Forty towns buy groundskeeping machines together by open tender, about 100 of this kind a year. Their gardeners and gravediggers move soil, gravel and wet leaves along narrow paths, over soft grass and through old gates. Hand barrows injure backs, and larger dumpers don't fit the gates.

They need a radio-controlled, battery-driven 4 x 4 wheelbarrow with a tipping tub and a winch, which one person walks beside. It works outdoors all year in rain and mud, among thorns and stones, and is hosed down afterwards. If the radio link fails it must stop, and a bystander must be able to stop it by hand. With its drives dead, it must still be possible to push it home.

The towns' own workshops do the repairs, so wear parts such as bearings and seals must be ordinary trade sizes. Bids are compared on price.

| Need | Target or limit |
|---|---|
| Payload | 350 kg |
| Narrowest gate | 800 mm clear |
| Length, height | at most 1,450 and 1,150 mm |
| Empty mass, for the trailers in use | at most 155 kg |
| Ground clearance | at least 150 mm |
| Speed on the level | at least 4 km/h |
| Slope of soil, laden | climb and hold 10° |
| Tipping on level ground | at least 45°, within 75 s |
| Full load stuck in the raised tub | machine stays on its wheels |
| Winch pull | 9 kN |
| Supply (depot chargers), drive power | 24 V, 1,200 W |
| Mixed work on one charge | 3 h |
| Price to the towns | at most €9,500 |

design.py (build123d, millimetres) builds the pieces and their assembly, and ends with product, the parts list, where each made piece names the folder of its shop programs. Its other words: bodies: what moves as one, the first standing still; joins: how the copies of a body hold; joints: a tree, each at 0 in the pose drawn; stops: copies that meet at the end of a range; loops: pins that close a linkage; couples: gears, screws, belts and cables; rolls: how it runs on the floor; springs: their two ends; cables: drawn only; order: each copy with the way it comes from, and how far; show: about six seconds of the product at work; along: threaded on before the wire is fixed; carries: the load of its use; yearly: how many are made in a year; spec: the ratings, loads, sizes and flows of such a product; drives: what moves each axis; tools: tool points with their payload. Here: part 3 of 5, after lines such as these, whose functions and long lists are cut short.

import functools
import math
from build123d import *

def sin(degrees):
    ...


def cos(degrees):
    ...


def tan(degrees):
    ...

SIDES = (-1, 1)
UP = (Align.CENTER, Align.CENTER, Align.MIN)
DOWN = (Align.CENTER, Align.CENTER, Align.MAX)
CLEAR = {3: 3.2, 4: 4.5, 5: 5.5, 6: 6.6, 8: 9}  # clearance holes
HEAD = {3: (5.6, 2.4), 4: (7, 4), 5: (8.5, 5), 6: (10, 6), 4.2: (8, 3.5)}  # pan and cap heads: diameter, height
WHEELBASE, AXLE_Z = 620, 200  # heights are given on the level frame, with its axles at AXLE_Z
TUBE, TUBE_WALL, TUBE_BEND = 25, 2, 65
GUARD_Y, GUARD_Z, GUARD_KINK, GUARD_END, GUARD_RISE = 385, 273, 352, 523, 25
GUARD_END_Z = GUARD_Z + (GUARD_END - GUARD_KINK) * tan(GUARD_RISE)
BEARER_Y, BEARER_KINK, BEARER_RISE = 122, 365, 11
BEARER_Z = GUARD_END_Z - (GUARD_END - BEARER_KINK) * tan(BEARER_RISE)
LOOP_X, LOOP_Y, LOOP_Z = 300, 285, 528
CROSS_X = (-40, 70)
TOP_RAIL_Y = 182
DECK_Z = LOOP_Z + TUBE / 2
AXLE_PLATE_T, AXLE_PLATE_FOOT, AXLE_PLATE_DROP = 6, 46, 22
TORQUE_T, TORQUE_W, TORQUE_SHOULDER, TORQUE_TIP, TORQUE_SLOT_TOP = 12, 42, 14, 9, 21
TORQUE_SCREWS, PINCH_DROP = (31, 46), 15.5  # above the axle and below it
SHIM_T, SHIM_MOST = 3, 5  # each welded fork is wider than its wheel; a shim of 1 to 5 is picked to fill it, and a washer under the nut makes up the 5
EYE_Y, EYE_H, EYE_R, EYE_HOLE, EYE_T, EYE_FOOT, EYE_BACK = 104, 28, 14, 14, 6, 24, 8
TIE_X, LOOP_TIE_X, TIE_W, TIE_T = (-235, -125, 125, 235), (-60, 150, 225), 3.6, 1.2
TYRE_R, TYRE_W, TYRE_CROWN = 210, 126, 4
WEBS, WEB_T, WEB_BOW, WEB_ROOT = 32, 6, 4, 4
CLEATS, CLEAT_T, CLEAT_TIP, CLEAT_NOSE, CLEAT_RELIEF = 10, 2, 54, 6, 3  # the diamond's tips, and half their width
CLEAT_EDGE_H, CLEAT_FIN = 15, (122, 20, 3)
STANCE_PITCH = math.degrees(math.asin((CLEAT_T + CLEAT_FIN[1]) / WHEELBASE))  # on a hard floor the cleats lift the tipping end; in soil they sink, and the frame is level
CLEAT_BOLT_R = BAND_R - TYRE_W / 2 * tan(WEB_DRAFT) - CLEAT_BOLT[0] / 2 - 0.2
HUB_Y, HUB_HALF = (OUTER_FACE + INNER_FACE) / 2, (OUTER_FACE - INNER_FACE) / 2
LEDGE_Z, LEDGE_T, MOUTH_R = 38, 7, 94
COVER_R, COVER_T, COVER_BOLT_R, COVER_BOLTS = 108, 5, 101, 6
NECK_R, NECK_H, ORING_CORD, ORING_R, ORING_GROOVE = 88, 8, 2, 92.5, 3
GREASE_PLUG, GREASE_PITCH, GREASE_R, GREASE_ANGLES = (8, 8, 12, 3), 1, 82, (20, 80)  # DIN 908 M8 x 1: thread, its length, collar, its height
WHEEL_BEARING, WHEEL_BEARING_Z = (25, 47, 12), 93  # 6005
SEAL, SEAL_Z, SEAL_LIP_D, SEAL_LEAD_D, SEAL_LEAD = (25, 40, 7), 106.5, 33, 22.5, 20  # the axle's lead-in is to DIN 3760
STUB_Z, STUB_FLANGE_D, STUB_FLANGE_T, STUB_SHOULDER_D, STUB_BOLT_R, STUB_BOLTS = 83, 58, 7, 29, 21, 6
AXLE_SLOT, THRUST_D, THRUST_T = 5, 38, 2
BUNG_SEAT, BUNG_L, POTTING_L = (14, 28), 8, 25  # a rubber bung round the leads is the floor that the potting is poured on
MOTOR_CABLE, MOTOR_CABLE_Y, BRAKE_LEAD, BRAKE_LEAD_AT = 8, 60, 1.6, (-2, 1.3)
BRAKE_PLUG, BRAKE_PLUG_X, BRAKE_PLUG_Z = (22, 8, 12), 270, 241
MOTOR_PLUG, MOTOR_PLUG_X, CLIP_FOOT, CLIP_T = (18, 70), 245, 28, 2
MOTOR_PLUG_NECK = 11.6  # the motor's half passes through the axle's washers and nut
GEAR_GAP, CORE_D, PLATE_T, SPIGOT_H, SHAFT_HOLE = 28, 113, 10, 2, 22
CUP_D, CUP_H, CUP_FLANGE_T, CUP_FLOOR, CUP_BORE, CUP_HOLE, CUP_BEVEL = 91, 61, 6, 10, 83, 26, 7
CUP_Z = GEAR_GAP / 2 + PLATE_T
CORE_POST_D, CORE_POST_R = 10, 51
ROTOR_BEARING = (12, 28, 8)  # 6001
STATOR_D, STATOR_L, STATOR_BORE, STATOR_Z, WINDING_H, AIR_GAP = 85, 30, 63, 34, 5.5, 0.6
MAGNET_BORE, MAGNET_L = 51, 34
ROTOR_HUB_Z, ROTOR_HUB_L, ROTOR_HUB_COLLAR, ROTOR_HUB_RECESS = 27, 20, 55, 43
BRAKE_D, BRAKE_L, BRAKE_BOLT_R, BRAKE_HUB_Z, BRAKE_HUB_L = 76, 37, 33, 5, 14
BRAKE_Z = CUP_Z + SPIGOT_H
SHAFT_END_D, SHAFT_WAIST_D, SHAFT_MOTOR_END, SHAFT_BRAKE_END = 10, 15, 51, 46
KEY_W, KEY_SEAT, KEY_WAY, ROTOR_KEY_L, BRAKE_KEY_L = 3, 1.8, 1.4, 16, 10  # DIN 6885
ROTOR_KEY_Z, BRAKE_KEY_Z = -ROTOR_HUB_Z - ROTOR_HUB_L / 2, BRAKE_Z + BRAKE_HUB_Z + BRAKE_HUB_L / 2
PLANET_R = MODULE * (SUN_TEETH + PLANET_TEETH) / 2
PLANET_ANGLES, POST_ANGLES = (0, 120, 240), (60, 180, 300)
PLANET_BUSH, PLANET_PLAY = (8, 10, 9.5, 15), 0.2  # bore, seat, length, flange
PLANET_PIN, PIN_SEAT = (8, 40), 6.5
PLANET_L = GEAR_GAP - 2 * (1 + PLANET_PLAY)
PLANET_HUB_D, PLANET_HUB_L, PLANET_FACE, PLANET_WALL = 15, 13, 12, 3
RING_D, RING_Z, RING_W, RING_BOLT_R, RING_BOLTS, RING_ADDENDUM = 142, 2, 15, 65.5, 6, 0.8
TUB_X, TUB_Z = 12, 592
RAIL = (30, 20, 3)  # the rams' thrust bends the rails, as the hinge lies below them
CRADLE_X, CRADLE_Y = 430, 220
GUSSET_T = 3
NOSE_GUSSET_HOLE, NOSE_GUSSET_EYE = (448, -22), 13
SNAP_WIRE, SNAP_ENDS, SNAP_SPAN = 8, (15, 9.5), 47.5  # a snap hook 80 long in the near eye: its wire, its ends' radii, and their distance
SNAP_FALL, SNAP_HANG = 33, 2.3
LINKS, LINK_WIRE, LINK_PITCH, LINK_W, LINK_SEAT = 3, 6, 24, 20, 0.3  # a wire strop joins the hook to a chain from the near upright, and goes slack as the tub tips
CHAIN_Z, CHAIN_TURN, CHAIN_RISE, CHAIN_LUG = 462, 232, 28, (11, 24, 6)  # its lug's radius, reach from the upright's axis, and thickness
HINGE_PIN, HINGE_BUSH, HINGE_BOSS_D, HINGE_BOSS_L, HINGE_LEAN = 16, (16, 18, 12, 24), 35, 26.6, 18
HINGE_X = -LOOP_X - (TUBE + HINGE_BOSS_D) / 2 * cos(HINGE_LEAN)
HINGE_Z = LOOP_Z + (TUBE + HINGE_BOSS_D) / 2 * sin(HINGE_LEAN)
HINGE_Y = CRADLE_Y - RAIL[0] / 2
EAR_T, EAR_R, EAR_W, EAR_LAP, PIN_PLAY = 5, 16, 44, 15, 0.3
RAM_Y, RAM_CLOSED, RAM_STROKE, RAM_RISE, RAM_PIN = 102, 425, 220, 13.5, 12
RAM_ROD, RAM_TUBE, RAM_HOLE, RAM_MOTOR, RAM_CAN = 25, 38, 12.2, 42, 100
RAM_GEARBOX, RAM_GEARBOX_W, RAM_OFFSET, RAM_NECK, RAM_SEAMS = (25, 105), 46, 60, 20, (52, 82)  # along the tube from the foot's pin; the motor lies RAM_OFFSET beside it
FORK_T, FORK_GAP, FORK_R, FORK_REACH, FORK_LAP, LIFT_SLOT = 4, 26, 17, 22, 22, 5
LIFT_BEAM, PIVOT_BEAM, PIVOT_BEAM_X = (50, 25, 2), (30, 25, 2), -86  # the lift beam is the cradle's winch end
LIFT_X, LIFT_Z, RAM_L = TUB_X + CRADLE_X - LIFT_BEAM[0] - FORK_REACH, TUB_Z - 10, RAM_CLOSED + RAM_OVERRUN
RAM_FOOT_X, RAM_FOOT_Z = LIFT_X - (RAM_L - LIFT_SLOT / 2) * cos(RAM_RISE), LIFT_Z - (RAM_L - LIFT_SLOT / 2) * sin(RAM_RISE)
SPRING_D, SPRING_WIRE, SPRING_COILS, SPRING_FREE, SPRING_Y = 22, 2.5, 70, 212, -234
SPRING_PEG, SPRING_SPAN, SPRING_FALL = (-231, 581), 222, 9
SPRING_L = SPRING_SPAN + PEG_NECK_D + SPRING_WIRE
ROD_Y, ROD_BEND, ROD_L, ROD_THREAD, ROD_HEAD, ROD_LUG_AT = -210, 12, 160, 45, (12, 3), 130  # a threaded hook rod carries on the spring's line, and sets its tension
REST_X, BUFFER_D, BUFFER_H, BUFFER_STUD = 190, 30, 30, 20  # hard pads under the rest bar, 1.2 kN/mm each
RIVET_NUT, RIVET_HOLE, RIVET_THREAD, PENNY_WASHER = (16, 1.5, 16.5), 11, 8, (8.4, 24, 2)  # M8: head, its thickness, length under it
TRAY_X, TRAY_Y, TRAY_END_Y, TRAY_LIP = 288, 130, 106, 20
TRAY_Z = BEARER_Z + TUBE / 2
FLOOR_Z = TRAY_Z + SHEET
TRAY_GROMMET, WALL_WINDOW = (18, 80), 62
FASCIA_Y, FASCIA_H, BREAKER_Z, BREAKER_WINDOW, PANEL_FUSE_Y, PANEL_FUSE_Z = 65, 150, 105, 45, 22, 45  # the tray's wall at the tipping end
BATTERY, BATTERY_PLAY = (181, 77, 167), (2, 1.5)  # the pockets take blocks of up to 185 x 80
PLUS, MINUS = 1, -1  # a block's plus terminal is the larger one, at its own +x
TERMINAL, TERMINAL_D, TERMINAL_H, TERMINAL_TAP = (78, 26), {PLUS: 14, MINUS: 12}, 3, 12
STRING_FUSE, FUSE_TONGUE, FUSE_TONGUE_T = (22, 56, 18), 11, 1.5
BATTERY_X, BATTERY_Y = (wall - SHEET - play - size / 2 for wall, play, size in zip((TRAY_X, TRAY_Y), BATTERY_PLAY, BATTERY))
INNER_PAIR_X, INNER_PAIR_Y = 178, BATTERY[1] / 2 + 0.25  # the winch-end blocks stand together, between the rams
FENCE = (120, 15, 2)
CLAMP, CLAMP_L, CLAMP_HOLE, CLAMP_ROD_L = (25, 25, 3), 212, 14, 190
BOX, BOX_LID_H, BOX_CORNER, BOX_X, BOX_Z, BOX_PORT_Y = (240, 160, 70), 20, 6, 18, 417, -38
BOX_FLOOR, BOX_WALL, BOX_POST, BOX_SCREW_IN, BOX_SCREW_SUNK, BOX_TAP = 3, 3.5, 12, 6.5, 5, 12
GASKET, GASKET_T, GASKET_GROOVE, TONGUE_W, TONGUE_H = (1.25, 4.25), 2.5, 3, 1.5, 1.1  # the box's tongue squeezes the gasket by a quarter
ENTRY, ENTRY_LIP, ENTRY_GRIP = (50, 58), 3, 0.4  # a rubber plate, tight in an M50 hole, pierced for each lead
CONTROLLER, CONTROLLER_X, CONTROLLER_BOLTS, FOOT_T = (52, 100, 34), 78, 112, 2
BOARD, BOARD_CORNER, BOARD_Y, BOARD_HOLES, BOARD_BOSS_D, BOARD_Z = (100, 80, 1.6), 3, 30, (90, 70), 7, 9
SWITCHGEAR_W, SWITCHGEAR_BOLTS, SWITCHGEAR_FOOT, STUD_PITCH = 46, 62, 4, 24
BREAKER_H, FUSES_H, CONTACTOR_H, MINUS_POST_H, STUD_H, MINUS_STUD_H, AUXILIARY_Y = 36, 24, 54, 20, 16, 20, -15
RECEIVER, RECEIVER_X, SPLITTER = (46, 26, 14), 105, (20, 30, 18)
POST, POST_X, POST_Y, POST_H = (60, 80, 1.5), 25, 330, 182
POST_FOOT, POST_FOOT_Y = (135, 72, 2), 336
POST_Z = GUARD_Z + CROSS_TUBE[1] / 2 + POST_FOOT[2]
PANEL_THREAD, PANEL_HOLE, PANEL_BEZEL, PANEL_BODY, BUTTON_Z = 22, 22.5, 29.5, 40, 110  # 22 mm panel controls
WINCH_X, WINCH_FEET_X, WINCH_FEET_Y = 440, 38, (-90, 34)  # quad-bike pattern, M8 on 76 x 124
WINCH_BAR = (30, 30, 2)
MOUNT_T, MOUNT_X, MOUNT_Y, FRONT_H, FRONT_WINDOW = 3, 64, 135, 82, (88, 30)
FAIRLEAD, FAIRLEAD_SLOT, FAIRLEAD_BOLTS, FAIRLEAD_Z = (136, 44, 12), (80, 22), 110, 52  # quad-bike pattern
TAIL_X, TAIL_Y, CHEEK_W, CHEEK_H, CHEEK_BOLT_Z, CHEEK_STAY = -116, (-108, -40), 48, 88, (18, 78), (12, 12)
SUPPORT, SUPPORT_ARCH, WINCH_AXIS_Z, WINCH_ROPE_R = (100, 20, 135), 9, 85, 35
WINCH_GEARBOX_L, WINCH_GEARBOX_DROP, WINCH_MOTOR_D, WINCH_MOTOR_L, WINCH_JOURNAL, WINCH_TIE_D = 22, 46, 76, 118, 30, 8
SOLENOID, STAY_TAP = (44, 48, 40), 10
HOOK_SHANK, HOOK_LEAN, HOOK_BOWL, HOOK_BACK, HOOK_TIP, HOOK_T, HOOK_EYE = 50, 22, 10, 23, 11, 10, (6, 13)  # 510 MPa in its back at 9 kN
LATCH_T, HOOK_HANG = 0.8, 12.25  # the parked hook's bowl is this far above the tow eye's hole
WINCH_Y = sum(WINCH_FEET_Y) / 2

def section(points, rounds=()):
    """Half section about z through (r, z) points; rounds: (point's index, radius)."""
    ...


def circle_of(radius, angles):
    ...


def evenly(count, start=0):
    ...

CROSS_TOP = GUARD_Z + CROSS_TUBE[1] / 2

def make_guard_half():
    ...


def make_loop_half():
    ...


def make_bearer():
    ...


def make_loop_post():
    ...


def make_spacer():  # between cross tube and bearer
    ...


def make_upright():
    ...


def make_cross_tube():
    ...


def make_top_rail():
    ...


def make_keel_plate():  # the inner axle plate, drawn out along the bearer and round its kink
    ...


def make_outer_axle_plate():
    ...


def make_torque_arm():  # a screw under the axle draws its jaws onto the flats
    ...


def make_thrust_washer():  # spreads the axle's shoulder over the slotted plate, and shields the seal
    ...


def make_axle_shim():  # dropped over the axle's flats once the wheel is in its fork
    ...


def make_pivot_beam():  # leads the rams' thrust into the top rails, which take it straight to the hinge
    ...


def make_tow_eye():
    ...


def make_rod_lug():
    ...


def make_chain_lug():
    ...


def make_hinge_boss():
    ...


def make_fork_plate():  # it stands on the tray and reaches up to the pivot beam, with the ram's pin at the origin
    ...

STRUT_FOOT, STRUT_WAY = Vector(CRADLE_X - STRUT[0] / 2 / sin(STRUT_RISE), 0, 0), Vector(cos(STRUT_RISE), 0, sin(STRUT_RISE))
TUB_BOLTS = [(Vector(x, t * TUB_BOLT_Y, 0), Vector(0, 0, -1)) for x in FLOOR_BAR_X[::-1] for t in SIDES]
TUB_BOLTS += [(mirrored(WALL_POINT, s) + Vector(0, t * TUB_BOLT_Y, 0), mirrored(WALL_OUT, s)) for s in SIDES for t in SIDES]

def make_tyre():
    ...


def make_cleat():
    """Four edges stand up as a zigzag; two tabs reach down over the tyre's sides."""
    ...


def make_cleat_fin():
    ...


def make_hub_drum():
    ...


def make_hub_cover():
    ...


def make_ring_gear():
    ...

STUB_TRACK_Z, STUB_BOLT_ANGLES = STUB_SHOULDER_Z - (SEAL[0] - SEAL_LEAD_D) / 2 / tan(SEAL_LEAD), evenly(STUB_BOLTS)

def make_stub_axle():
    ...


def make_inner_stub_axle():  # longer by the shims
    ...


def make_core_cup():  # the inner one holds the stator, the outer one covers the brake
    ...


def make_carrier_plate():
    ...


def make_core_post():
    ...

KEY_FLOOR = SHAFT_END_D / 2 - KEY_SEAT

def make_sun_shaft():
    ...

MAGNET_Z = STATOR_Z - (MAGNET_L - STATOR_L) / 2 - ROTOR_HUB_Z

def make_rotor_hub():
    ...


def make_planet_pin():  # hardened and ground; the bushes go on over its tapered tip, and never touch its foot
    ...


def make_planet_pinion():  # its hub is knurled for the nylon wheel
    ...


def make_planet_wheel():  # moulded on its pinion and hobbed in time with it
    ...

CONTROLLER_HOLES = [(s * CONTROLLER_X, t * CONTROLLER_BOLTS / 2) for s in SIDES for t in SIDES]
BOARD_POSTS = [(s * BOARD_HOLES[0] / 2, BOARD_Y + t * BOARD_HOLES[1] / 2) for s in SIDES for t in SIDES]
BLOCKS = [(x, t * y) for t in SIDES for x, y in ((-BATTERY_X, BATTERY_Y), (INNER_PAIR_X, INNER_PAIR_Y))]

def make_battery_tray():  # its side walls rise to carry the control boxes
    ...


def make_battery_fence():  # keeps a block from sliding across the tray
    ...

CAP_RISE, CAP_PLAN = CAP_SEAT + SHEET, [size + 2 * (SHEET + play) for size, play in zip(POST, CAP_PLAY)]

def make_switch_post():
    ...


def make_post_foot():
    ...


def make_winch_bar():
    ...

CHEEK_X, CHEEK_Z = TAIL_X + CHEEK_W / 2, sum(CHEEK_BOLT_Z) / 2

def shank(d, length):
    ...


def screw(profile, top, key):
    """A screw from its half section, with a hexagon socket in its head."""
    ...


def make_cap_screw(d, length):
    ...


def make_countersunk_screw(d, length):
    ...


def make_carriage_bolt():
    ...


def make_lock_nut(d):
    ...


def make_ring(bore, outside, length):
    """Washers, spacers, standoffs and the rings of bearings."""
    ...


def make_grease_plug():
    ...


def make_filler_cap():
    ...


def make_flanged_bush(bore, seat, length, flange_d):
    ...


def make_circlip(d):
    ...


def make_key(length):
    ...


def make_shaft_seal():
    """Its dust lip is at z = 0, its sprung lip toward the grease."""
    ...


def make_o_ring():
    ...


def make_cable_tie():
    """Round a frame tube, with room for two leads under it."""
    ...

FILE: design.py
def make_motor_plug():  # the harness's half has the collar; the motor's half is toward +z
    r, neck, tail, end = MOTOR_PLUG[0] / 2, MOTOR_PLUG_NECK / 2, MOTOR_CABLE / 2 + 1, MOTOR_PLUG[1] / 2
    with BuildPart() as plug:
        revolve(section([(0, end), (tail, end), (neck, end - 14), (neck, 8), (r, 8), (r, -8), (r - 2, -8), (r - 2, 14 - end), (tail, -end), (0, -end)]), Axis.Z)
    return plug.part


def make_plug_clip():
    r = MOTOR_PLUG[0] / 2
    with BuildPart() as clip:
        with BuildSketch():
            Circle(r + CLIP_T)
            Circle(r, mode=Mode.SUBTRACT)
            with Locations((-r, 0)):
                Rectangle(2 * r, 1.6 * r, mode=Mode.SUBTRACT)
        extrude(amount=6, both=True)
        with Locations((r + CLIP_T, 0, 0)):
            Box(CLIP_T, CLIP_FOOT, CLIP_FOOT)
    return clip.part


# ---------------------------------------------------------------- bought units

STATOR_TOP = STATOR_L + WINDING_H


def make_stator():
    with BuildPart() as stack:
        add(make_ring(STATOR_BORE, STATOR_D, STATOR_L))
        with PolarLocations(STATOR_BORE / 2, 18):
            Box(2.4, 1.2, STATOR_L, align=UP, mode=Mode.SUBTRACT)  # slot mouths
    return stack.part


def make_windings():
    inner, outer = STATOR_BORE / 2 + 1.3, STATOR_D / 2 - 2.2
    with BuildPart() as windings:
        for face, end in ((0, -WINDING_H), (STATOR_L, STATOR_TOP)):
            revolve(section([(inner, face), (outer, face), (outer, end), (inner, end)], [(2, 1.6), (3, 1.6)]), Axis.Z)
            with Locations((0, 0, end)), PolarLocations((inner + outer) / 2, 18):
                Box(outer - inner + 2, 1, 1.5 * WINDING_H, mode=Mode.SUBTRACT)  # between the coils
    return windings.part


def make_hall_board():  # it gathers the phase and sensor leads into the axle cable
    with BuildPart() as board:
        with BuildSketch(Plane.XY.offset(STATOR_TOP)):
            Circle(STATOR_BORE / 2 + 7)
            Circle(STATOR_BORE / 2, mode=Mode.SUBTRACT)
            Rectangle(STATOR_BORE + 4, 14)
        extrude(amount=1.2)
        with Locations((0, 0, STATOR_TOP)):
            Cylinder(6, 5, align=UP)
            with PolarLocations(STATOR_BORE / 2 + 0.65, 3, -12, 36):
                Box(1, 2.8, WINDING_H - 0.2, align=DOWN)  # Hall sensors
    return board.part


def make_magnet_ring():
    with BuildPart() as rotor:
        add(make_ring(MAGNET_BORE, STATOR_BORE - 2 * AIR_GAP, MAGNET_L))
        with PolarLocations(STATOR_BORE / 2 - AIR_GAP, 20):
            Box(6, 0.5, MAGNET_L, align=UP, mode=Mode.SUBTRACT)  # between the magnets
    return rotor.part


BRAKE_DISC, BRAKE_ARMATURE, BRAKE_GAP, BRAKE_SLEEVE, BRAKE_HUB_D, BRAKE_LEAD_Z = 5.5, 4, 0.15, 7, 18, 22


def make_brake_body():
    coil = BRAKE_HUB_Z + BRAKE_DISC + BRAKE_ARMATURE + BRAKE_GAP
    with BuildPart() as body:
        Cylinder(BRAKE_D / 2, BRAKE_HUB_Z, align=UP)
        revolve(section([(0, coil), (BRAKE_D / 2, coil), (BRAKE_D / 2, BRAKE_L - 0.7), (BRAKE_D / 2 - 0.7, BRAKE_L), (0, BRAKE_L)]), Axis.Z)
        with Locations(*circle_of(BRAKE_BOLT_R, POST_ANGLES)):
            Cylinder(BRAKE_SLEEVE / 2, coil, align=UP)
            Hole(4.3 / 2)
        Hole(BRAKE_HUB_D / 2 + 1)
        with Locations((BRAKE_D / 2, 0, BRAKE_LEAD_Z)):
            Box(12, 5, 14, mode=Mode.SUBTRACT)  # where the leads come out
    return body.part


def make_brake_armature():  # it floats on the three sleeves, between the springs and the disc
    with BuildPart() as plate:
        with Locations((0, 0, BRAKE_HUB_Z + BRAKE_DISC)):
            Cylinder(BRAKE_D / 2 - 0.5, BRAKE_ARMATURE, align=UP)
        Hole(BRAKE_HUB_D / 2 + 1)
        with Locations(*circle_of(BRAKE_BOLT_R, POST_ANGLES)):
            Hole(BRAKE_SLEEVE / 2 + 0.2)
    return plate.part


def make_brake_disc():
    with BuildPart() as disc:
        with Locations((0, 0, BRAKE_HUB_Z)):
            Cylinder(BRAKE_BOLT_R - BRAKE_SLEEVE / 2 - 1, BRAKE_DISC, align=UP)
            Cylinder(BRAKE_HUB_D / 2, BRAKE_HUB_L, align=UP)
        Hole(SHAFT_END_D / 2)
        Box(SHAFT_END_D / 2 + KEY_WAY, KEY_W, BRAKE_L, align=(Align.MIN, Align.CENTER, Align.MIN), mode=Mode.SUBTRACT)
    return disc.part


RAM_GLAND = (-36, 0, RAM_GEARBOX[0] - 11)


def make_actuator_housing():
    """The foot's pin is at the origin, and the motor toward -x."""
    low, high = RAM_GEARBOX
    top, plan = RAM_CLOSED - RAM_ROD, (RAM_OFFSET + RAM_GEARBOX_W, RAM_GEARBOX_W)
    with BuildPart() as housing:
        with BuildSketch(Plane.XY.offset(low)), Locations((-RAM_OFFSET / 2, 0)):
            RectangleRounded(*plan, 12)
        extrude(amount=high - low)
        fillet(housing.edges().group_by(Axis.Z)[0] + housing.edges().group_by(Axis.Z)[-1], 2)
        for z in RAM_SEAMS:
            with BuildSketch(Plane.XY.offset(z)), Locations((-RAM_OFFSET / 2, 0)):
                RectangleRounded(plan[0] + 2, plan[1] + 2, 13)
                RectangleRounded(plan[0] - 2, plan[1] - 2, 11, mode=Mode.SUBTRACT)
            extrude(amount=1.5, mode=Mode.SUBTRACT)
        with BuildSketch(Plane.XY.offset(high)):
            RectangleRounded(RAM_GEARBOX_W - 4, RAM_GEARBOX_W - 4, 10)
        extrude(amount=RAM_NECK)  # the tube's socket
        with BuildSketch(Plane.XY.offset(low)), Locations((-RAM_OFFSET, 0)):
            RegularPolygon(5, 6, major_radius=False)
        extrude(amount=-10)  # a spanner on this hexagon winds a dead ram up or down
        Box(RAM_ROD, RAM_ROD, low + 1, align=UP)
        Cylinder(RAM_ROD / 2, RAM_ROD, rotation=(90, 0, 0))
        with Locations(RAM_GLAND):
            Cylinder(5, 12, align=UP)
        with Locations((0, 0, high)):
            Cylinder(RAM_TUBE / 2, top - high, align=UP)
        chamfer(housing.edges().group_by(Axis.Z)[-1], 1.5)
        with Locations((0, 0, high + 1)):
            Cylinder(RAM_ROD / 2 + 0.15, top, align=UP, mode=Mode.SUBTRACT)
        with Locations(Plane.XZ):
            Hole(RAM_HOLE / 2)
    return housing.part


def make_actuator_motor():
    with BuildPart() as motor:
        with Locations((-RAM_OFFSET, 0, RAM_GEARBOX[1])):
            Cylinder(RAM_MOTOR / 2, RAM_CAN, align=UP)
        fillet(motor.edges().group_by(Axis.Z)[-1], 3)
    return motor.part


def make_actuator_rod():
    with BuildPart() as rod:
        with Locations((0, 0, RAM_GEARBOX[1] + 1)):
            Cylinder(RAM_ROD / 2, RAM_CLOSED + RAM_PIN + 2 - RAM_GEARBOX[1] - 1, align=UP)
        chamfer(rod.edges().group_by(Axis.Z)[-1], 2)
        with Locations(Plane.XZ * Pos(0, RAM_CLOSED)):
            Hole(RAM_HOLE / 2)
    return rod.part


# the winch's own axis is z, from the middle of its drum toward the motor; y is up
WINCH_GAP = WINCH_FEET_Y[1] - WINCH_FEET_Y[0] - SUPPORT[1]
WINCH_END, WINCH_TAP, WINCH_TERMINALS = WINCH_GAP / 2 + SUPPORT[1], 16, (25, 50)
WINCH_TOP, WINCH_FACE = SUPPORT[2] - WINCH_AXIS_Z, -WINCH_END - WINCH_GEARBOX_L
WINCH_TIES = [(s * (SUPPORT[0] / 2 - 12), WINCH_TOP - 14) for s in SIDES]


def support_outline(drop):
    """Straight sides under an arched top."""
    half, shoulder = SUPPORT[0] / 2, WINCH_TOP - SUPPORT_ARCH
    with BuildSketch() as support:
        with BuildLine():
            Polyline((-half, shoulder), (-half, -drop), (half, -drop), (half, shoulder))
            ThreePointArc((half, shoulder), (0, WINCH_TOP), (-half, shoulder))
        make_face()
        fillet(support.vertices().group_by(Axis.Y)[-1], 7)
    return support.sketch


def make_winch_frame():
    with BuildPart() as frame:
        extrude(Pos(0, 0, WINCH_FACE) * support_outline(WINCH_GEARBOX_DROP), amount=WINCH_GEARBOX_L, dir=(0, 0, 1))  # planetary gearbox
        chamfer(frame.edges().group_by(Axis.Z)[0] + frame.edges().group_by(Axis.Z)[-1], 1.2)
        for z in (-WINCH_END, WINCH_GAP / 2):
            extrude(Pos(0, 0, z) * support_outline(WINCH_AXIS_Z), amount=SUPPORT[1], dir=(0, 0, 1))
        Cylinder(WINCH_JOURNAL / 2 + 0.05, 2 * WINCH_END, mode=Mode.SUBTRACT)
        with Locations((0, -WINCH_AXIS_Z)):
            Box(SUPPORT[0], 5, WINCH_GAP, align=(Align.CENTER, Align.MIN, Align.CENTER))
        with Locations(*WINCH_TIES):
            Hole(WINCH_TIE_D / 2)
        with Locations(Plane.XZ.offset(WINCH_AXIS_Z)), GridLocations(2 * WINCH_FEET_X, WINCH_GAP + SUPPORT[1], 2, 2):
            Hole(8 / 2, WINCH_TAP)  # M8
    return frame.part


def make_winch_tie():
    r = WINCH_TIE_D / 2
    return screw([*shank(WINCH_TIE_D, WINCH_END - WINCH_FACE), (r, 0), (r + 1.5, 0), (r + 1.5, 3), (r + 0.5, 4), (0, 4)], 4, 5)


def make_winch_motor():
    with BuildPart() as motor:
        revolve(section([(0, WINCH_END), (WINCH_MOTOR_D / 2, WINCH_END), (WINCH_MOTOR_D / 2, WINCH_END + WINCH_MOTOR_L), (0, WINCH_END + WINCH_MOTOR_L)], [(2, 8)]), Axis.Z)
        with Locations(*[Plane((0, 0, WINCH_END + z), z_dir=(1, 0, 0)) for z in WINCH_TERMINALS]):
            Cylinder(3, WINCH_MOTOR_D / 2 + 6, align=UP)  # terminals
    return motor.part


def make_winch_drum():
    end, cheek = WINCH_GAP / 2 - 1, WINCH_ROPE_R + 5
    half = [(0, WINCH_END - 0.5), (WINCH_JOURNAL / 2, WINCH_END - 0.5), (WINCH_JOURNAL / 2, end), (cheek, end), (cheek, end - 3)]
    turns = [(WINCH_ROPE_R - 1.5 * (k % 2 == 0), (end - 3) * (1 - k / 19)) for k in range(39)]  # the rope's top layer
    with BuildPart() as drum:
        revolve(section(half + turns + [(r, -z) for r, z in half[::-1]]), Axis.Z)
    return drum.part


def make_winch_knob():
    foot = WINCH_FACE
    with BuildPart() as knob:
        revolve(section([(0, foot), (11, foot), (11, foot - 6), (18, foot - 8), (18, foot - 20), (5, foot - 20), (5, foot - 18), (0, foot - 18)], [(4, 3)]), Axis.Z)
    return knob.part


HOOK_WAY = Vector(cos(HOOK_LEAN), sin(HOOK_LEAN))
HOOK_THROAT = HOOK_WAY.rotate(Axis.Z, 90) * HOOK_BOWL


def make_winch_hook():
    """About the middle of its bowl, with the eye toward -x and the deep back toward +y."""
    with BuildPart() as hook:
        with BuildSketch() as outline:
            with BuildLine():
                shank = Line(HOOK_THROAT - HOOK_WAY * (HOOK_SHANK - 6), HOOK_THROAT)
                bowl = JernArc(shank @ 1, shank % 1, HOOK_BOWL, -180 - HOOK_LEAN)
                nose = PolarLine(bowl @ 1, HOOK_TIP - 3, 180)
                tip = JernArc(nose @ 1, nose % 1, 3, 165)
                chin = PolarLine(tip @ 1, 6, direction=tip % 1)
                back = JernArc(chin @ 1, chin % 1, HOOK_BACK, 195 + HOOK_LEAN)
                neck = PolarLine(back @ 1, HOOK_SHANK - 6, direction=back % 1)
                Line(neck @ 1, shank @ 0)
            make_face()
            with Locations((-HOOK_SHANK, 0)):
                Circle(HOOK_EYE[1])
            fillet(outline.vertices().filter_by(lambda v: HOOK_EYE[0] - HOOK_SHANK < v.X < -HOOK_SHANK / 2), 5)
            with Locations((-HOOK_SHANK, 0)):
                Circle(HOOK_EYE[0], mode=Mode.SUBTRACT)
        extrude(amount=HOOK_T / 2, both=True)
        fillet(hook.edges().group_by(Axis.Z)[0] + hook.edges().group_by(Axis.Z)[-1], 2)
    return hook.part


def make_hook_latch():
    """A leaf from the hook's shank to the inside of its tip."""
    root, tip = HOOK_THROAT * (1 - LATCH_T / 2 / HOOK_BOWL) - HOOK_WAY * HOOK_SHANK / 2, Vector(4 - HOOK_TIP, LATCH_T / 2 - HOOK_BOWL)
    with BuildPart() as latch:
        with BuildSketch():
            SlotCenterPoint((root + tip) / 2, tip, LATCH_T)
        extrude(amount=HOOK_T / 2 - 2, both=True)
    return latch.part


def make_fairlead():
    with BuildPart() as fairlead:
        with BuildSketch():
            SlotOverall(*FAIRLEAD[:2])
            SlotOverall(*FAIRLEAD_SLOT, mode=Mode.SUBTRACT)
        extrude(amount=FAIRLEAD[2])
        for face, radius in ((-1, 7), (0, 3)):
            fillet(fairlead.faces().sort_by(Axis.Z)[face].inner_wires()[0].edges(), radius)
        with GridLocations(FAIRLEAD_BOLTS, 0, 2, 1):
            Hole(CLEAR[8] / 2)
    return fairlead.part


def footed(width, length, t, bolts, hole):
    """A unit's mounting foot, with a hole at each end."""
    with BuildPart() as foot:
        with BuildSketch():
            RectangleRounded(width, length, 4)
            with GridLocations(0, bolts, 1, 2):
                Circle(hole / 2, mode=Mode.SUBTRACT)
        extrude(amount=t)
    return foot.part


def make_winch_contactor():
    width, length, height = SOLENOID
    with BuildPart() as unit:
        add(footed(width, length + 24, SWITCHGEAR_FOOT, length + 12, CLEAR[5]))
        Box(width, length, height, align=UP)
        with Locations((0, 0, height)), GridLocations(STUD_PITCH, STUD_PITCH + 12, 2, 2):
            Cylinder(3, STUD_H, align=UP)
        with Locations((-CHEEK_STAY[0], CHEEK_STAY[1])):
            Cylinder(5 / 2, STAY_TAP, align=UP, mode=Mode.SUBTRACT)  # M5
    return unit.part

def make_battery():
    length, width, height = BATTERY
    with BuildPart() as battery:
        with BuildSketch():
            RectangleRounded(length, width, 4)
        extrude(amount=height)
        chamfer(battery.edges().group_by(Axis.Z)[0], 1.5)
        with BuildSketch(Plane.XY.offset(height - 18)):
            RectangleRounded(length, width, 4)
            RectangleRounded(length - 1.2, width - 1.2, 3.4, mode=Mode.SUBTRACT)
        extrude(amount=0.8, mode=Mode.SUBTRACT)  # the lid's seam
        for pole in (PLUS, MINUS):
            with Locations((pole * TERMINAL[0], TERMINAL[1], height + TERMINAL_H)):
                Cylinder(TERMINAL_D[pole] / 2, TERMINAL_H, align=DOWN)
                Hole(5 / 2, TERMINAL_TAP)  # M5
    return battery.part


def make_string_fuse():  # its tongue goes under the screw of a string's plus terminal
    with BuildPart() as holder:
        with Locations((0, -FUSE_TONGUE, -TERMINAL_H)):
            Box(*STRING_FUSE, align=(Align.CENTER, Align.MAX, Align.MIN))
        fillet(holder.edges().filter_by(Axis.Y), 3)
        with BuildSketch():
            with Locations((0, -FUSE_TONGUE / 2)):
                SlotCenterToCenter(FUSE_TONGUE, TERMINAL_D[MINUS], rotation=90)
            Circle(CLEAR[5] / 2, mode=Mode.SUBTRACT)
        extrude(amount=FUSE_TONGUE_T)
    return holder.part


def switchgear(height, studs, corner, stud_d=8, stud_h=STUD_H):
    with BuildPart() as unit:
        add(footed(SWITCHGEAR_W, SWITCHGEAR_BOLTS + 12, SWITCHGEAR_FOOT, SWITCHGEAR_BOLTS, CLEAR[4]))
        with BuildSketch():
            RectangleRounded(SWITCHGEAR_W - 2, SWITCHGEAR_BOLTS - 18, corner)
        extrude(amount=height)
        with Locations((0, 0, height)), GridLocations(STUD_PITCH, STUD_PITCH, *studs):
            Cylinder(stud_d / 2, stud_h, align=UP)
    return unit.part


def make_breaker():
    with BuildPart() as breaker:
        add(switchgear(BREAKER_H, (2, 1), 4))
        with Locations((0, AUXILIARY_Y, BREAKER_H)), GridLocations(STUD_PITCH, 0, 2, 1):
            Cylinder(1.5, 10, align=UP)  # auxiliary contact
        Box(22, 6, 6, align=DOWN)  # reset lever
    return breaker.part


def make_fuse_block():
    with BuildPart() as block:
        add(switchgear(FUSES_H, (1, 1), 4))
        with Locations((0, 0, FUSES_H)), GridLocations(0, 30, 1, 2):
            Box(40, 5, 8, align=UP)  # a gasketed cap over each pair of fuses
    return block.part


def make_main_contactor():
    return switchgear(CONTACTOR_H, (2, 1), 20)


def make_minus_post():  # four studs on one bar, with three lugs at most on each
    return switchgear(MINUS_POST_H, (2, 2), 6, 6, MINUS_STUD_H)


BOX_SCREWS = [(s * (BOX[0] / 2 - BOX_SCREW_IN), t * (BOX[1] / 2 - BOX_SCREW_IN)) for s in SIDES for t in SIDES]


def box_room(inset):
    """The enclosure's plan, inset from its outside and from the posts for the lid's screws."""
    x, y = BOX[0] / 2 - inset, BOX[1] / 2 - inset
    corner = [(x, y - BOX_POST), (x - BOX_POST, y - BOX_POST), (x - BOX_POST, y)]
    with BuildSketch() as room:
        Polygon(*[(s * u, t * v) for s, t in ((1, 1), (-1, 1), (-1, -1), (1, -1)) for u, v in corner[::s * t]], align=None)
        inner = room.vertices().filter_by(lambda v: abs(v.X) < x - 1 and abs(v.Y) < y - 1)
        fillet(inner, 3 + inset)
        fillet(room.vertices().filter_by(lambda v: abs(v.X) > x - 0.01 or abs(v.Y) > y - 0.01), 7 - inset)
    return room.sketch


def box_band(outer, inner):
    with BuildSketch() as band:
        add(box_room(outer))
        add(box_room(inner), mode=Mode.SUBTRACT)
    return band.sketch


def make_control_box():  # the controllers' feet are bedded in sealant over their screw holes
    with BuildPart() as box:
        with BuildSketch():
            RectangleRounded(*BOX[:2], BOX_CORNER)
        extrude(amount=BOX[2])
        chamfer(box.edges().group_by(Axis.Z)[-1], 0.6)
        extrude(Pos(0, 0, BOX_FLOOR) * box_room(BOX_WALL), amount=BOX[2], mode=Mode.SUBTRACT)
        extrude(Pos(0, 0, BOX[2]) * box_band(BOX_WALL - TONGUE_W, BOX_WALL), amount=TONGUE_H)
        with Locations(*[(x, y, BOARD_Z) for x, y in BOARD_POSTS]):
            Cylinder(BOARD_BOSS_D / 2, BOARD_Z - BOX_FLOOR, align=DOWN)
            Hole(3 / 2, BOARD_Z - BOX_FLOOR)  # M3 inserts
        with Locations(*[(x, y, BOX[2]) for x, y in BOX_SCREWS]):
            Hole(4 / 2, BOX_TAP)  # M4 inserts
        for spots, d in ((CONTROLLER_HOLES, CLEAR[4]), ([(0, BOX_PORT_Y)], ENTRY[0])):
            with Locations(*spots):
                Hole(d / 2)
    return box.part


def make_box_lid():
    with BuildPart() as lid:
        with BuildSketch():
            RectangleRounded(*BOX[:2], BOX_CORNER)
        extrude(amount=BOX_LID_H)
        chamfer(lid.edges().group_by(Axis.Z)[0], 0.6)
        fillet(lid.edges().group_by(Axis.Z)[-1], 2)
        extrude(box_room(sum(GASKET)), amount=BOX_LID_H - BOX_FLOOR, mode=Mode.SUBTRACT)
        extrude(box_band(*GASKET), amount=GASKET_GROOVE, mode=Mode.SUBTRACT)
        with Locations(*[(x, y, BOX_LID_H) for x, y in BOX_SCREWS]):
            CounterBoreHole(CLEAR[4] / 2, HEAD[4][0] / 2 + 0.4, BOX_SCREW_SUNK)
    return lid.part


def make_lid_gasket():
    with BuildPart() as gasket:
        extrude(Pos(0, 0, GASKET_GROOVE - GASKET_T) * box_band(*GASKET), amount=GASKET_T)
    return gasket.part


def make_cable_entry(leads, side):
    half = [(0, ENTRY_LIP), (ENTRY[1] / 2, ENTRY_LIP), (ENTRY[1] / 2, 0), ((ENTRY[0] + ENTRY_GRIP) / 2, 0)]
    with BuildPart() as entry:
        revolve(section(half + [(r, -BOX_FLOOR - z) for r, z in half[::-1]], [(1, 1.5), (6, 1.5)]), Axis.Z)
        for u, v, d in leads.values():
            with Locations((-side * u, v)):
                Hole(d / 2)
    return entry.part


def make_controller():
    with BuildPart() as controller:
        add(footed(CONTROLLER[0], CONTROLLER_BOLTS + 12, FOOT_T, CONTROLLER_BOLTS, CLEAR[4]))
        Box(*CONTROLLER, align=UP)
        with Locations((0, 0, CONTROLLER[2])), GridLocations(7, 0, 6, 1):
            Box(3, CONTROLLER[1], 4, mode=Mode.SUBTRACT)  # cooling ribs
    return controller.part


def make_receiver():
    with BuildPart() as receiver:
        Box(*RECEIVER, align=UP)
        fillet(receiver.edges().filter_by(Axis.Z), 3)
        with Locations(Plane.YZ * Pos(0, RECEIVER[2] / 2)):
            Cylinder(1.5, 60, align=UP)  # aerial
    return receiver.part


def make_panel_body(bezel_h, hollow_d):
    """A 22 mm panel control with its terminals at the back."""
    r = PANEL_THREAD / 2
    with BuildPart() as body:
        revolve(section([(0, -PANEL_BODY), (r - 2, -PANEL_BODY), (r - 2, -12), (r, -12), (r, 0), (PANEL_BEZEL / 2, 0), (PANEL_BEZEL / 2, bezel_h),
                         (hollow_d / 2, bezel_h), (hollow_d / 2, bezel_h - 2), (0, bezel_h - 2)], [(6, 1)]), Axis.Z)
    return body.part


def make_stop_head():
    with BuildPart() as head:
        revolve(section([(0, 9), (9, 9), (9, 20), (20, 20), (20, 39), (0, 39)], [(3, 1.5), (4, 5)]), Axis.Z)
    return head.part


def make_key_switch():  # with its key in
    with BuildPart() as switch:
        add(make_panel_body(9, 19))
        with BuildSketch(Plane.XZ):
            with Locations((0, 22)):
                RectangleRounded(22, 20, 7)
            Rectangle(8, 20, align=(Align.CENTER, Align.MIN))
        extrude(amount=1.2, both=True)
    return switch.part

# ---------------------------------------------------------------- places

X, Y, Z = Vector(1, 0, 0), Vector(0, 1, 0), Vector(0, 0, 1)


def frame(origin, x_dir, z_dir):
    return Location(Plane(origin, x_dir, z_dir))


def at(place, *point):
    return (place * Pos(*point)).position


def lifted(z):
    return Pos(0, 0, z)


def round_about(radius, angles):
    return [Rot(0, 0, a) * Pos(radius, 0, 0) for a in angles]


STANCE = Pos(WHEELBASE / 2, 0, TYRE_R) * Rot(0, STANCE_PITCH, 0) * Pos(-WHEELBASE / 2, 0, -AXLE_Z)  # places are given on the level frame, which this stands on the floor
FLIP, ACROSS = Rot(180, 0, 0), Rot(0, 0, 90)
HALVES = (Location(), Rot(0, 0, 180))  # the near side and the far one
CORNERS = [(s, t) for t in SIDES for s in SIDES]

HUBS = [frame((s * WHEELBASE / 2, t * HUB_Y, AXLE_Z), Z, t * Y) for s, t in CORNERS]
HUB_ENDS = [hub * end for hub in HUBS for end in (Location(), FLIP)]  # outer, inner
MOTOR_ENDS = HUB_ENDS[1::2]
PLUG_HOLES = [end * lifted(LEDGE_Z + COVER_T) * plug for end in HUB_ENDS for plug in round_about(GREASE_R, GREASE_ANGLES)]
FILLERS = PLUG_HOLES[3::4]
AXLE_ENDS = [end * lifted(HUB_HALF) * Rot(0, 0, -90) for end in HUB_ENDS]
FORK_FACES = [end * lifted(SHIM_T * (k % 2)) for k, end in enumerate(AXLE_ENDS)]  # the inner plates stand behind their shims
TORQUE_ARMS = [face * lifted(AXLE_PLATE_T) for face in FORK_FACES]
PINCHES = [arm * frame((TORQUE_W / 2, -PINCH_DROP, TORQUE_T / 2), Y, X) for arm in TORQUE_ARMS]
NUT_SEATS = [end * lifted(SHIM_MOST * (k % 2) + AXLE_PLATE_T + TORQUE_T) for k, end in enumerate(AXLE_ENDS)]
BUNGS = [end * lifted(STUB_Z + BUNG_SEAT[1]) for end in HUB_ENDS]
KEELS = [frame((s * WHEELBASE / 2, t * BEARER_Y + s * AXLE_PLATE_T / 2, AXLE_Z), s * X, -s * Y) for s, t in CORNERS]
KINK_WAY = X.rotate(Axis.Y, -GUARD_RISE / 2)
KINK = Vector(GUARD_KINK, -GUARD_Y, GUARD_Z) + KINK_WAY.cross(Y) * TUBE_BEND * (1 / cos(GUARD_RISE / 2) - 1)
TIES = [*[frame((x, s * GUARD_Y, GUARD_Z), -Y, X) for s in SIDES for x in TIE_X], frame(KINK, -Y, KINK_WAY), *[frame((x, -LOOP_Y, LOOP_Z), -Y, X) for x in LOOP_TIE_X]]
TYRES = [frame(hub.position, Z, Y) for hub in HUBS]
WEB_PITCH = 360 / WEBS
CLEAT_ANGLES = evenly(CLEATS, 90 + WEB_PITCH / 10)  # no cleat stands right over a web
CLEAT_SEATS = [(tyre * Rot(0, 0, a) * frame((TYRE_R, 0, 0), Y, X), a, t) for tyre, t in zip(TYRES[0::2], SIDES) for a in CLEAT_ANGLES]
CLEAT_PLACES = [seat for seat, _, _ in CLEAT_SEATS]
CLEAT_BOLTS = [seat * frame((0.44 * CLEAT_BOLT_R * sin(WEB_PITCH / 2 - a % WEB_PITCH), t * (TYRE_W / 2 + CLEAT_T), CLEAT_BOLT_R - TYRE_R), X, t * Y)
               for seat, a, t in CLEAT_SEATS]  # each stands in its slot not quite halfway to the middle of its window, so that its square neck clears the slot's round end
PLANETS = [hub * planet for hub in HUBS for planet in round_about(PLANET_R, PLANET_ANGLES)]

CRADLE = Pos(TUB_X, 0, TUB_Z)
CRADLE_ENDS = [CRADLE * half for half in HALVES]
TUB_SEATS = [CRADLE * Location(Plane(point, z_dir=-way)) for point, way in TUB_BOLTS]  # z points into the tub
TUB_GRIPS = [RAIL[1]] * 4 + [RAIL[0]] * 4
HINGES = [frame((HINGE_X, s * HINGE_Y, HINGE_Z), -s * X, s * Y) for s in SIDES]  # y is up, z outward
NOSE_PLATE = CRADLE_ENDS[1] * frame(STRUT_FOOT, -Y, STRUT_WAY.cross(Y))  # y runs up the struts, z toward the tub
RAM_FOOT, RAM_WAY = Vector(RAM_FOOT_X, 0, RAM_FOOT_Z), X.rotate(Axis.Y, -RAM_RISE)
RAM_TOP = RAM_FOOT + RAM_WAY * RAM_L  # as the tub lands, with the pins at the top of their slots
RAM_SIDES = [Y * s * RAM_Y for s in SIDES]
RAMS = [frame(RAM_FOOT + side, RAM_WAY.cross(Y), RAM_WAY) for side in RAM_SIDES]
FOOT_FORKS, LIFT_FORKS = ([frame(eye + side, X, -Y) * lifted(z) for side in RAM_SIDES for z in (FORK_GAP / 2, -FORK_GAP / 2 - FORK_T)] for eye in (RAM_FOOT, Vector(LIFT_X, 0, LIFT_Z)))
RAM_PINS = [frame(eye + side, X, side * -1) * lifted(FORK_GAP / 2 + FORK_T) for eye in (RAM_FOOT, RAM_TOP) for side in RAM_SIDES]  # the heads are toward the middle
HINGE_PINS = [hinge * lifted(RAIL[0] / 2 + EAR_T) for hinge in HINGES]
PEG, SPRING_WAY = Vector(SPRING_PEG[0], SPRING_Y, SPRING_PEG[1]), X.rotate(Axis.Y, SPRING_FALL)
SPRING_ENDS = [PEG + SPRING_WAY * (SPRING_SPAN + s * SPRING_L) / 2 for s in SIDES]
SPRING_ROD = frame(PEG + SPRING_WAY * SPRING_SPAN + Y * (ROD_Y - SPRING_Y), SPRING_WAY, SPRING_WAY.cross(Y))
ROD_LUG = SPRING_ROD * frame((ROD_LUG_AT, 0, 0), -Z, X)
CHAIN_OUT = X.rotate(Axis.Z, CHAIN_TURN)
CHAIN_WAY, CHAIN_SIDE = CHAIN_OUT * cos(CHAIN_RISE) + Z * sin(CHAIN_RISE), Z.cross(CHAIN_OUT)
CHAIN_EYE = frame(Vector(-LOOP_X, -BEARER_Y, CHAIN_Z) + CHAIN_OUT * CHAIN_LUG[1], -Z, CHAIN_SIDE)
CHAIN_START = frame(at(CHAIN_EYE, 0, 0, (CHAIN_LUG[2] + LINK_WIRE) / 2), CHAIN_WAY, CHAIN_SIDE)
CHAIN = CHAIN_START * Pos(-6 / 2 - 0.2, 0, 0)
SNAP_WAY, NOSE_EYE = X.rotate(Axis.Y, SNAP_FALL), at(CRADLE, -NOSE_GUSSET_HOLE[0], -CRADLE_Y - GUSSET_T / 2, NOSE_GUSSET_HOLE[1])
SNAP = frame(NOSE_EYE + SNAP_WAY * (SNAP_HANG + SNAP_ENDS[0]), SNAP_WAY, Y.cross(SNAP_WAY))

TRAY = lifted(TRAY_Z)
BREAKER = frame((-TRAY_X - SWITCHGEAR_FOOT, 0, TRAY_Z + BREAKER_Z), Y, X)
RAM_FUSE, KEY_FUSE = (frame((-TRAY_X, s * PANEL_FUSE_Y, TRAY_Z + PANEL_FUSE_Z), Y, -X) for s in SIDES)
BREAKER_BOLTS = [BREAKER * Pos(0, s * SWITCHGEAR_BOLTS / 2, 0) for s in SIDES]
BRAKE_PLUGS = [Pos(s * BRAKE_PLUG_X, t * GUARD_Y, BRAKE_PLUG_Z) for s, t in CORNERS]
MOTOR_PLUGS = [frame((s * MOTOR_PLUG_X, t * TRAY_GROMMET[1], TRAY_Z - MOTOR_PLUG[0] / 2 - 1.5 * CLIP_T), Z, s * X) for s, t in CORNERS]
BATTERY_TOP = FLOOR_Z + BATTERY[2]
BATTERIES = [Pos(x, y, FLOOR_Z) * HALVES[y < 0] for x, y in BLOCKS]
TERMINALS = {(k, pole): block * Pos(pole * TERMINAL[0], TERMINAL[1], BATTERY[2] + TERMINAL_H) for k, block in enumerate(BATTERIES) for pole in (PLUS, MINUS)}
STRINGS = [(0, 1), (3, 2)]  # the near pair and the far pair: the block at the string's plus end, and the one at its minus end
FUSED = [(first, PLUS) for first, _ in STRINGS]
STRING_FUSES = [TERMINALS[key] * Rot(0, 0, turn) for key, turn in zip(FUSED, (0, -90))]
CLAMPS = [Pos(-BATTERY_X, 0, BATTERY_TOP) * ACROSS * Pos(0, -CLAMP_HOLE), Pos(INNER_PAIR_X, -CLAMP_HOLE, BATTERY_TOP)]
FENCES = [frame((x, y + math.copysign(BATTERY[1] / 2 + BATTERY_PLAY[1] + FENCE[2] / 2, x * y) + FENCE[2] / 2, FLOOR_Z), X, -Y) for x, y in BLOCKS]
BOXES = [frame((BOX_X, s * TRAY_Y, BOX_Z), -s * X, s * Y) for s in SIDES]  # y is up, z outward
CONTROLLERS = [box * Pos(s * CONTROLLER_X, 0, BOX_FLOOR) for box in BOXES for s in SIDES]
LIDS, ENTRIES = [box * lifted(BOX[2]) for box in BOXES], [box * Pos(0, BOX_PORT_Y, BOX_FLOOR) for box in BOXES]
BOARD_PLACE = BOXES[0] * Pos(0, BOARD_Y, BOARD_Z) * HALVES[1]
RECEIVER_PLACE = Pos(RECEIVER_X, TRAY_Y + RECEIVER[1] / 2 + 6, BOX_Z + BOX[1] / 2) * HALVES[1]
POSTS = [Pos(POST_X, s * POST_Y, POST_Z) for s in SIDES]
BUTTONS = [post * frame((-POST[0] / 2, 0, BUTTON_Z), Z, -X) for post in POSTS]
CAPS = [post * lifted(POST_H + CAP_RISE) for post in POSTS]
BUFFER_NUTS = [Pos(REST_X, s * TOP_RAIL_Y, DECK_Z) for s in SIDES]
BUFFERS = [nut * lifted(RIVET_NUT[1]) for nut in BUFFER_NUTS]
EYES = [frame((s * GUARD_END, t * EYE_Y, GUARD_END_Z + EYE_H), X, Y) for s, t in CORNERS]

MOUNT = Pos(WINCH_X, 0, BEARER_Z + (WINCH_X - BEARER_KINK) * tan(BEARER_RISE)) * Rot(0, -BEARER_RISE, 0) * lifted(WINCH_BAR[1] / 2)
WINCH = MOUNT * frame((0, WINCH_Y, MOUNT_T + WINCH_AXIS_Z), -X, Y)
HAWSE = MOUNT * frame((MOUNT_X, WINCH_Y, FAIRLEAD_Z), Y, X)
HAWSE_BOLTS = [HAWSE * Pos(s * FAIRLEAD_BOLTS / 2, 0, 0) for s in SIDES]
HOOK = frame(EYES[1].position + Z * HOOK_HANG, -Y, -X)  # it is parked on a tow eye
CHEEK = MOUNT * frame((CHEEK_X, TAIL_Y[0] + MOUNT_T, CHEEK_Z), -X, Y)
CHEEK_BOLTS = [CHEEK * Pos(0, s * (CHEEK_BOLT_Z[1] - CHEEK_BOLT_Z[0]) / 2, 0) for s in SIDES]


def copies(piece, places):
    return [STANCE * place * piece for place in places]


if __name__ == "__main__":
    assembly = Compound(children=[
        *copies(make_cross_tube(), [frame((x, 0, GUARD_Z), Y, X) for x in CROSS_X]),  # Cross tube
        *copies(make_spacer(), [frame((x, s * BEARER_Y, CROSS_TOP), Z, X) for s in SIDES for x in CROSS_X]),  # Spacer
        *copies(make_bearer(), [frame((0, s * BEARER_Y, BEARER_Z), X, -Y) for s in SIDES]),  # Bearer
        *copies(make_guard_half(), HALVES),  # Guard half
        *copies(make_outer_axle_plate(), AXLE_ENDS[0::2]),  # Outer axle plate
        *copies(make_keel_plate(), KEELS),  # Keel plate
        *copies(make_pivot_beam(), [Pos(PIVOT_BEAM_X, 0, DECK_Z - PIVOT_BEAM[1] / 2) * ACROSS]),  # Pivot beam
        *copies(make_fork_plate(), FOOT_FORKS),  # Fork plate
        *copies(make_loop_post(), [frame((x, s * LOOP_Y, CROSS_TOP), Z, X) for s in SIDES for x in CROSS_X]),  # Loop post
        *copies(make_upright(), [frame((s * LOOP_X, t * BEARER_Y, BEARER_Z), Z, X) for s, t in CORNERS]),  # Upright
        *copies(make_loop_half(), [lifted(LOOP_Z) * half for half in HALVES]),  # Loop half
        *copies(make_top_rail(), [Pos(0, s * TOP_RAIL_Y, LOOP_Z) for s in SIDES]),  # Top rail
        *copies(make_hinge_boss(), [hinge * lifted(-HINGE_BOSS_L / 2) for hinge in HINGES]),  # Hinge boss
        *copies(make_rod_lug(), [ROD_LUG]),  # Rod lug
        *copies(make_chain_lug(), [CHAIN_EYE * lifted(-CHAIN_LUG[2] / 2)]),  # Chain lug
        *copies(make_battery_tray(), [TRAY]),  # Battery tray
        *copies(make_battery_fence(), FENCES),  # Battery fence
        *copies(make_post_foot(), [Pos(sum(CROSS_X) / 2, s * POST_FOOT_Y, CROSS_TOP) for s in SIDES]),  # Post foot
        *copies(make_switch_post(), [post * frame((0, 0, POST_H / 2), Z, Y) for post in POSTS]),  # Switch post
        *copies(make_winch_bar(), [MOUNT * Pos(s * WINCH_FEET_X, 0, -WINCH_BAR[1] / 2) * ACROSS for s in SIDES]),  # Winch bar
        *copies(make_tow_eye(), [eye * lifted(-EYE_T / 2) for eye in EYES]),  # Tow eye
        *copies(make_flanged_bush(*HINGE_BUSH), [hinge * end * lifted(HINGE_BOSS_L / 2) for hinge in HINGES for end in (Location(), FLIP)]),  # Hinge bush
        *copies(make_cable_tie(), TIES),  # Cable tie

        *copies(make_tyre(), TYRES),  # Tyre
        *copies(make_cleat(), CLEAT_PLACES),  # Cleat
        *copies(make_cleat_fin(), [cleat * frame((-CLEAT_FIN[2] / 2, 0, CLEAT_T), Y, X) for cleat in CLEAT_PLACES]),  # Cleat fin
        *copies(make_carriage_bolt(), CLEAT_BOLTS),  # Cleat bolt
        *copies(make_lock_nut(6), [bolt * lifted(-TYRE_W - 2 * CLEAT_T) * FLIP for bolt in CLEAT_BOLTS]),  # Cleat nut
        *copies(make_hub_drum(), HUBS),  # Hub drum
        *copies(make_hub_cover(), [end * lifted(LEDGE_Z) for end in HUB_ENDS]),  # Hub cover
        *copies(make_o_ring(), [end * lifted(LEDGE_Z - NECK_H / 2) for end in HUB_ENDS]),  # Cover O-ring
        *copies(make_cap_screw(5, 12), [end * lifted(LEDGE_Z + COVER_T) * bolt for end in HUB_ENDS for bolt in round_about(COVER_BOLT_R, evenly(COVER_BOLTS))]),  # Cover screw
        *copies(make_grease_plug(), [place for k, place in enumerate(PLUG_HOLES) if k % 4 < 3]),  # Grease plug
        *copies(make_filler_cap(), FILLERS),  # Filler cap
        *copies(make_shaft_seal(), [end * lifted(SEAL_Z + SEAL[2]) * FLIP for end in HUB_ENDS]),  # Axle seal
        *copies(make_ring(32.6, *WHEEL_BEARING[1:]), [end * lifted(WHEEL_BEARING_Z) for end in HUB_ENDS]),  # Wheel bearing outer ring
        *copies(make_ring(WHEEL_BEARING[0], 32, WHEEL_BEARING[2]), [end * lifted(WHEEL_BEARING_Z) for end in HUB_ENDS]),  # Wheel bearing inner ring
        *copies(make_ring_gear(), [hub * lifted(RING_Z) for hub in HUBS]),  # Ring gear
        *copies(make_countersunk_screw(4, 25), [hub * lifted(RING_Z) * bolt * FLIP for hub in HUBS for bolt in round_about(RING_BOLT_R, evenly(RING_BOLTS))]),  # Ring screw
        *copies(make_stub_axle(), [hub * lifted(STUB_Z) for hub in HUBS]),  # Stub axle
        *copies(make_inner_stub_axle(), [end * lifted(STUB_Z) for end in MOTOR_ENDS]),  # Inner stub axle
        *copies(make_countersunk_screw(5, 14), [end * lifted(STUB_Z + STUB_FLANGE_T) * bolt for end in HUB_ENDS for bolt in round_about(STUB_BOLT_R, STUB_BOLT_ANGLES)]),  # Stub screw
        *copies(make_core_cup(), [end * lifted(CUP_Z) for end in HUB_ENDS]),  # Core cup
        *copies(make_carrier_plate(), [end * lifted(GEAR_GAP / 2) for end in HUB_ENDS]),  # Carrier plate
        *copies(make_core_post(), [hub * lifted(-GEAR_GAP / 2) * post for hub in HUBS for post in round_about(CORE_POST_R, POST_ANGLES)]),  # Core post
        *copies(make_cap_screw(5, 25), [end * lifted(CUP_Z + CUP_FLANGE_T) * post for end in HUB_ENDS for post in round_about(CORE_POST_R, POST_ANGLES)]),  # Core screw
        *copies(make_planet_pin(), [planet * lifted(PLANET_PIN[1] / 2) * FLIP for planet in PLANETS]),  # Planet pin
        *copies(make_planet_pinion(), [planet * lifted(-PLANET_L / 2) for planet in PLANETS]),  # Planet pinion
        *copies(make_planet_wheel(), [planet * lifted((PLANET_HUB_L - PLANET_L) / 2) for planet in PLANETS]),  # Planet wheel
        *copies(make_flanged_bush(*PLANET_BUSH), [planet * end * lifted(PLANET_L / 2) for planet in PLANETS for end in (Location(), FLIP)]),  # Planet bush
        *copies(make_sun_shaft(), HUBS),  # Sun shaft
        *copies(make_ring(17.7, *ROTOR_BEARING[1:]), [end * lifted(GEAR_GAP / 2) for end in HUB_ENDS]),  # Rotor bearing outer ring
        *copies(make_ring(ROTOR_BEARING[0], 17.1, ROTOR_BEARING[2]), [end * lifted(GEAR_GAP / 2) for end in HUB_ENDS]),  # Rotor bearing inner ring
        *copies(make_key(ROTOR_KEY_L), [hub * frame((KEY_FLOOR, 0, ROTOR_KEY_Z), Z, X) for hub in HUBS]),  # Rotor key
        *copies(make_key(BRAKE_KEY_L), [hub * frame((KEY_FLOOR, 0, BRAKE_KEY_Z), Z, X) for hub in HUBS]),  # Brake key
        *copies(make_rotor_hub(), [end * lifted(ROTOR_HUB_Z) for end in MOTOR_ENDS]),  # Rotor hub
        *copies(make_circlip(SHAFT_END_D), [end * lifted(ROTOR_HUB_Z + ROTOR_HUB_L) for end in MOTOR_ENDS]),  # Rotor circlip
        *copies(make_magnet_ring(), [end * lifted(ROTOR_HUB_Z + MAGNET_Z) for end in MOTOR_ENDS]),  # Motor rotor
        *copies(make_stator(), [end * lifted(STATOR_Z) for end in MOTOR_ENDS]),  # Motor stator
        *copies(make_windings(), [end * lifted(STATOR_Z) for end in MOTOR_ENDS]),  # Motor windings
        *copies(make_hall_board(), [end * lifted(STATOR_Z) for end in MOTOR_ENDS]),  # Hall board
        *copies(make_brake_body(), [hub * lifted(BRAKE_Z) for hub in HUBS]),  # Brake body
        *copies(make_brake_armature(), [hub * lifted(BRAKE_Z) for hub in HUBS]),  # Brake armature
        *copies(make_brake_disc(), [hub * lifted(BRAKE_Z) for hub in HUBS]),  # Brake disc

        *copies(make_cap_screw(4, 45), [hub * lifted(BRAKE_Z + BRAKE_L) * bolt for hub in HUBS for bolt in round_about(BRAKE_BOLT_R, POST_ANGLES)]),  # Brake screw
        *copies(make_thrust_washer(), [end * lifted(-THRUST_T) for end in AXLE_ENDS + NUT_SEATS[1::2]]),  # Thrust washer
        *copies(make_axle_shim(), AXLE_ENDS[1::2]),  # Axle shim
        *copies(make_torque_arm(), TORQUE_ARMS),  # Torque arm
        *copies(make_cap_screw(6, 40), PINCHES),  # Pinch screw
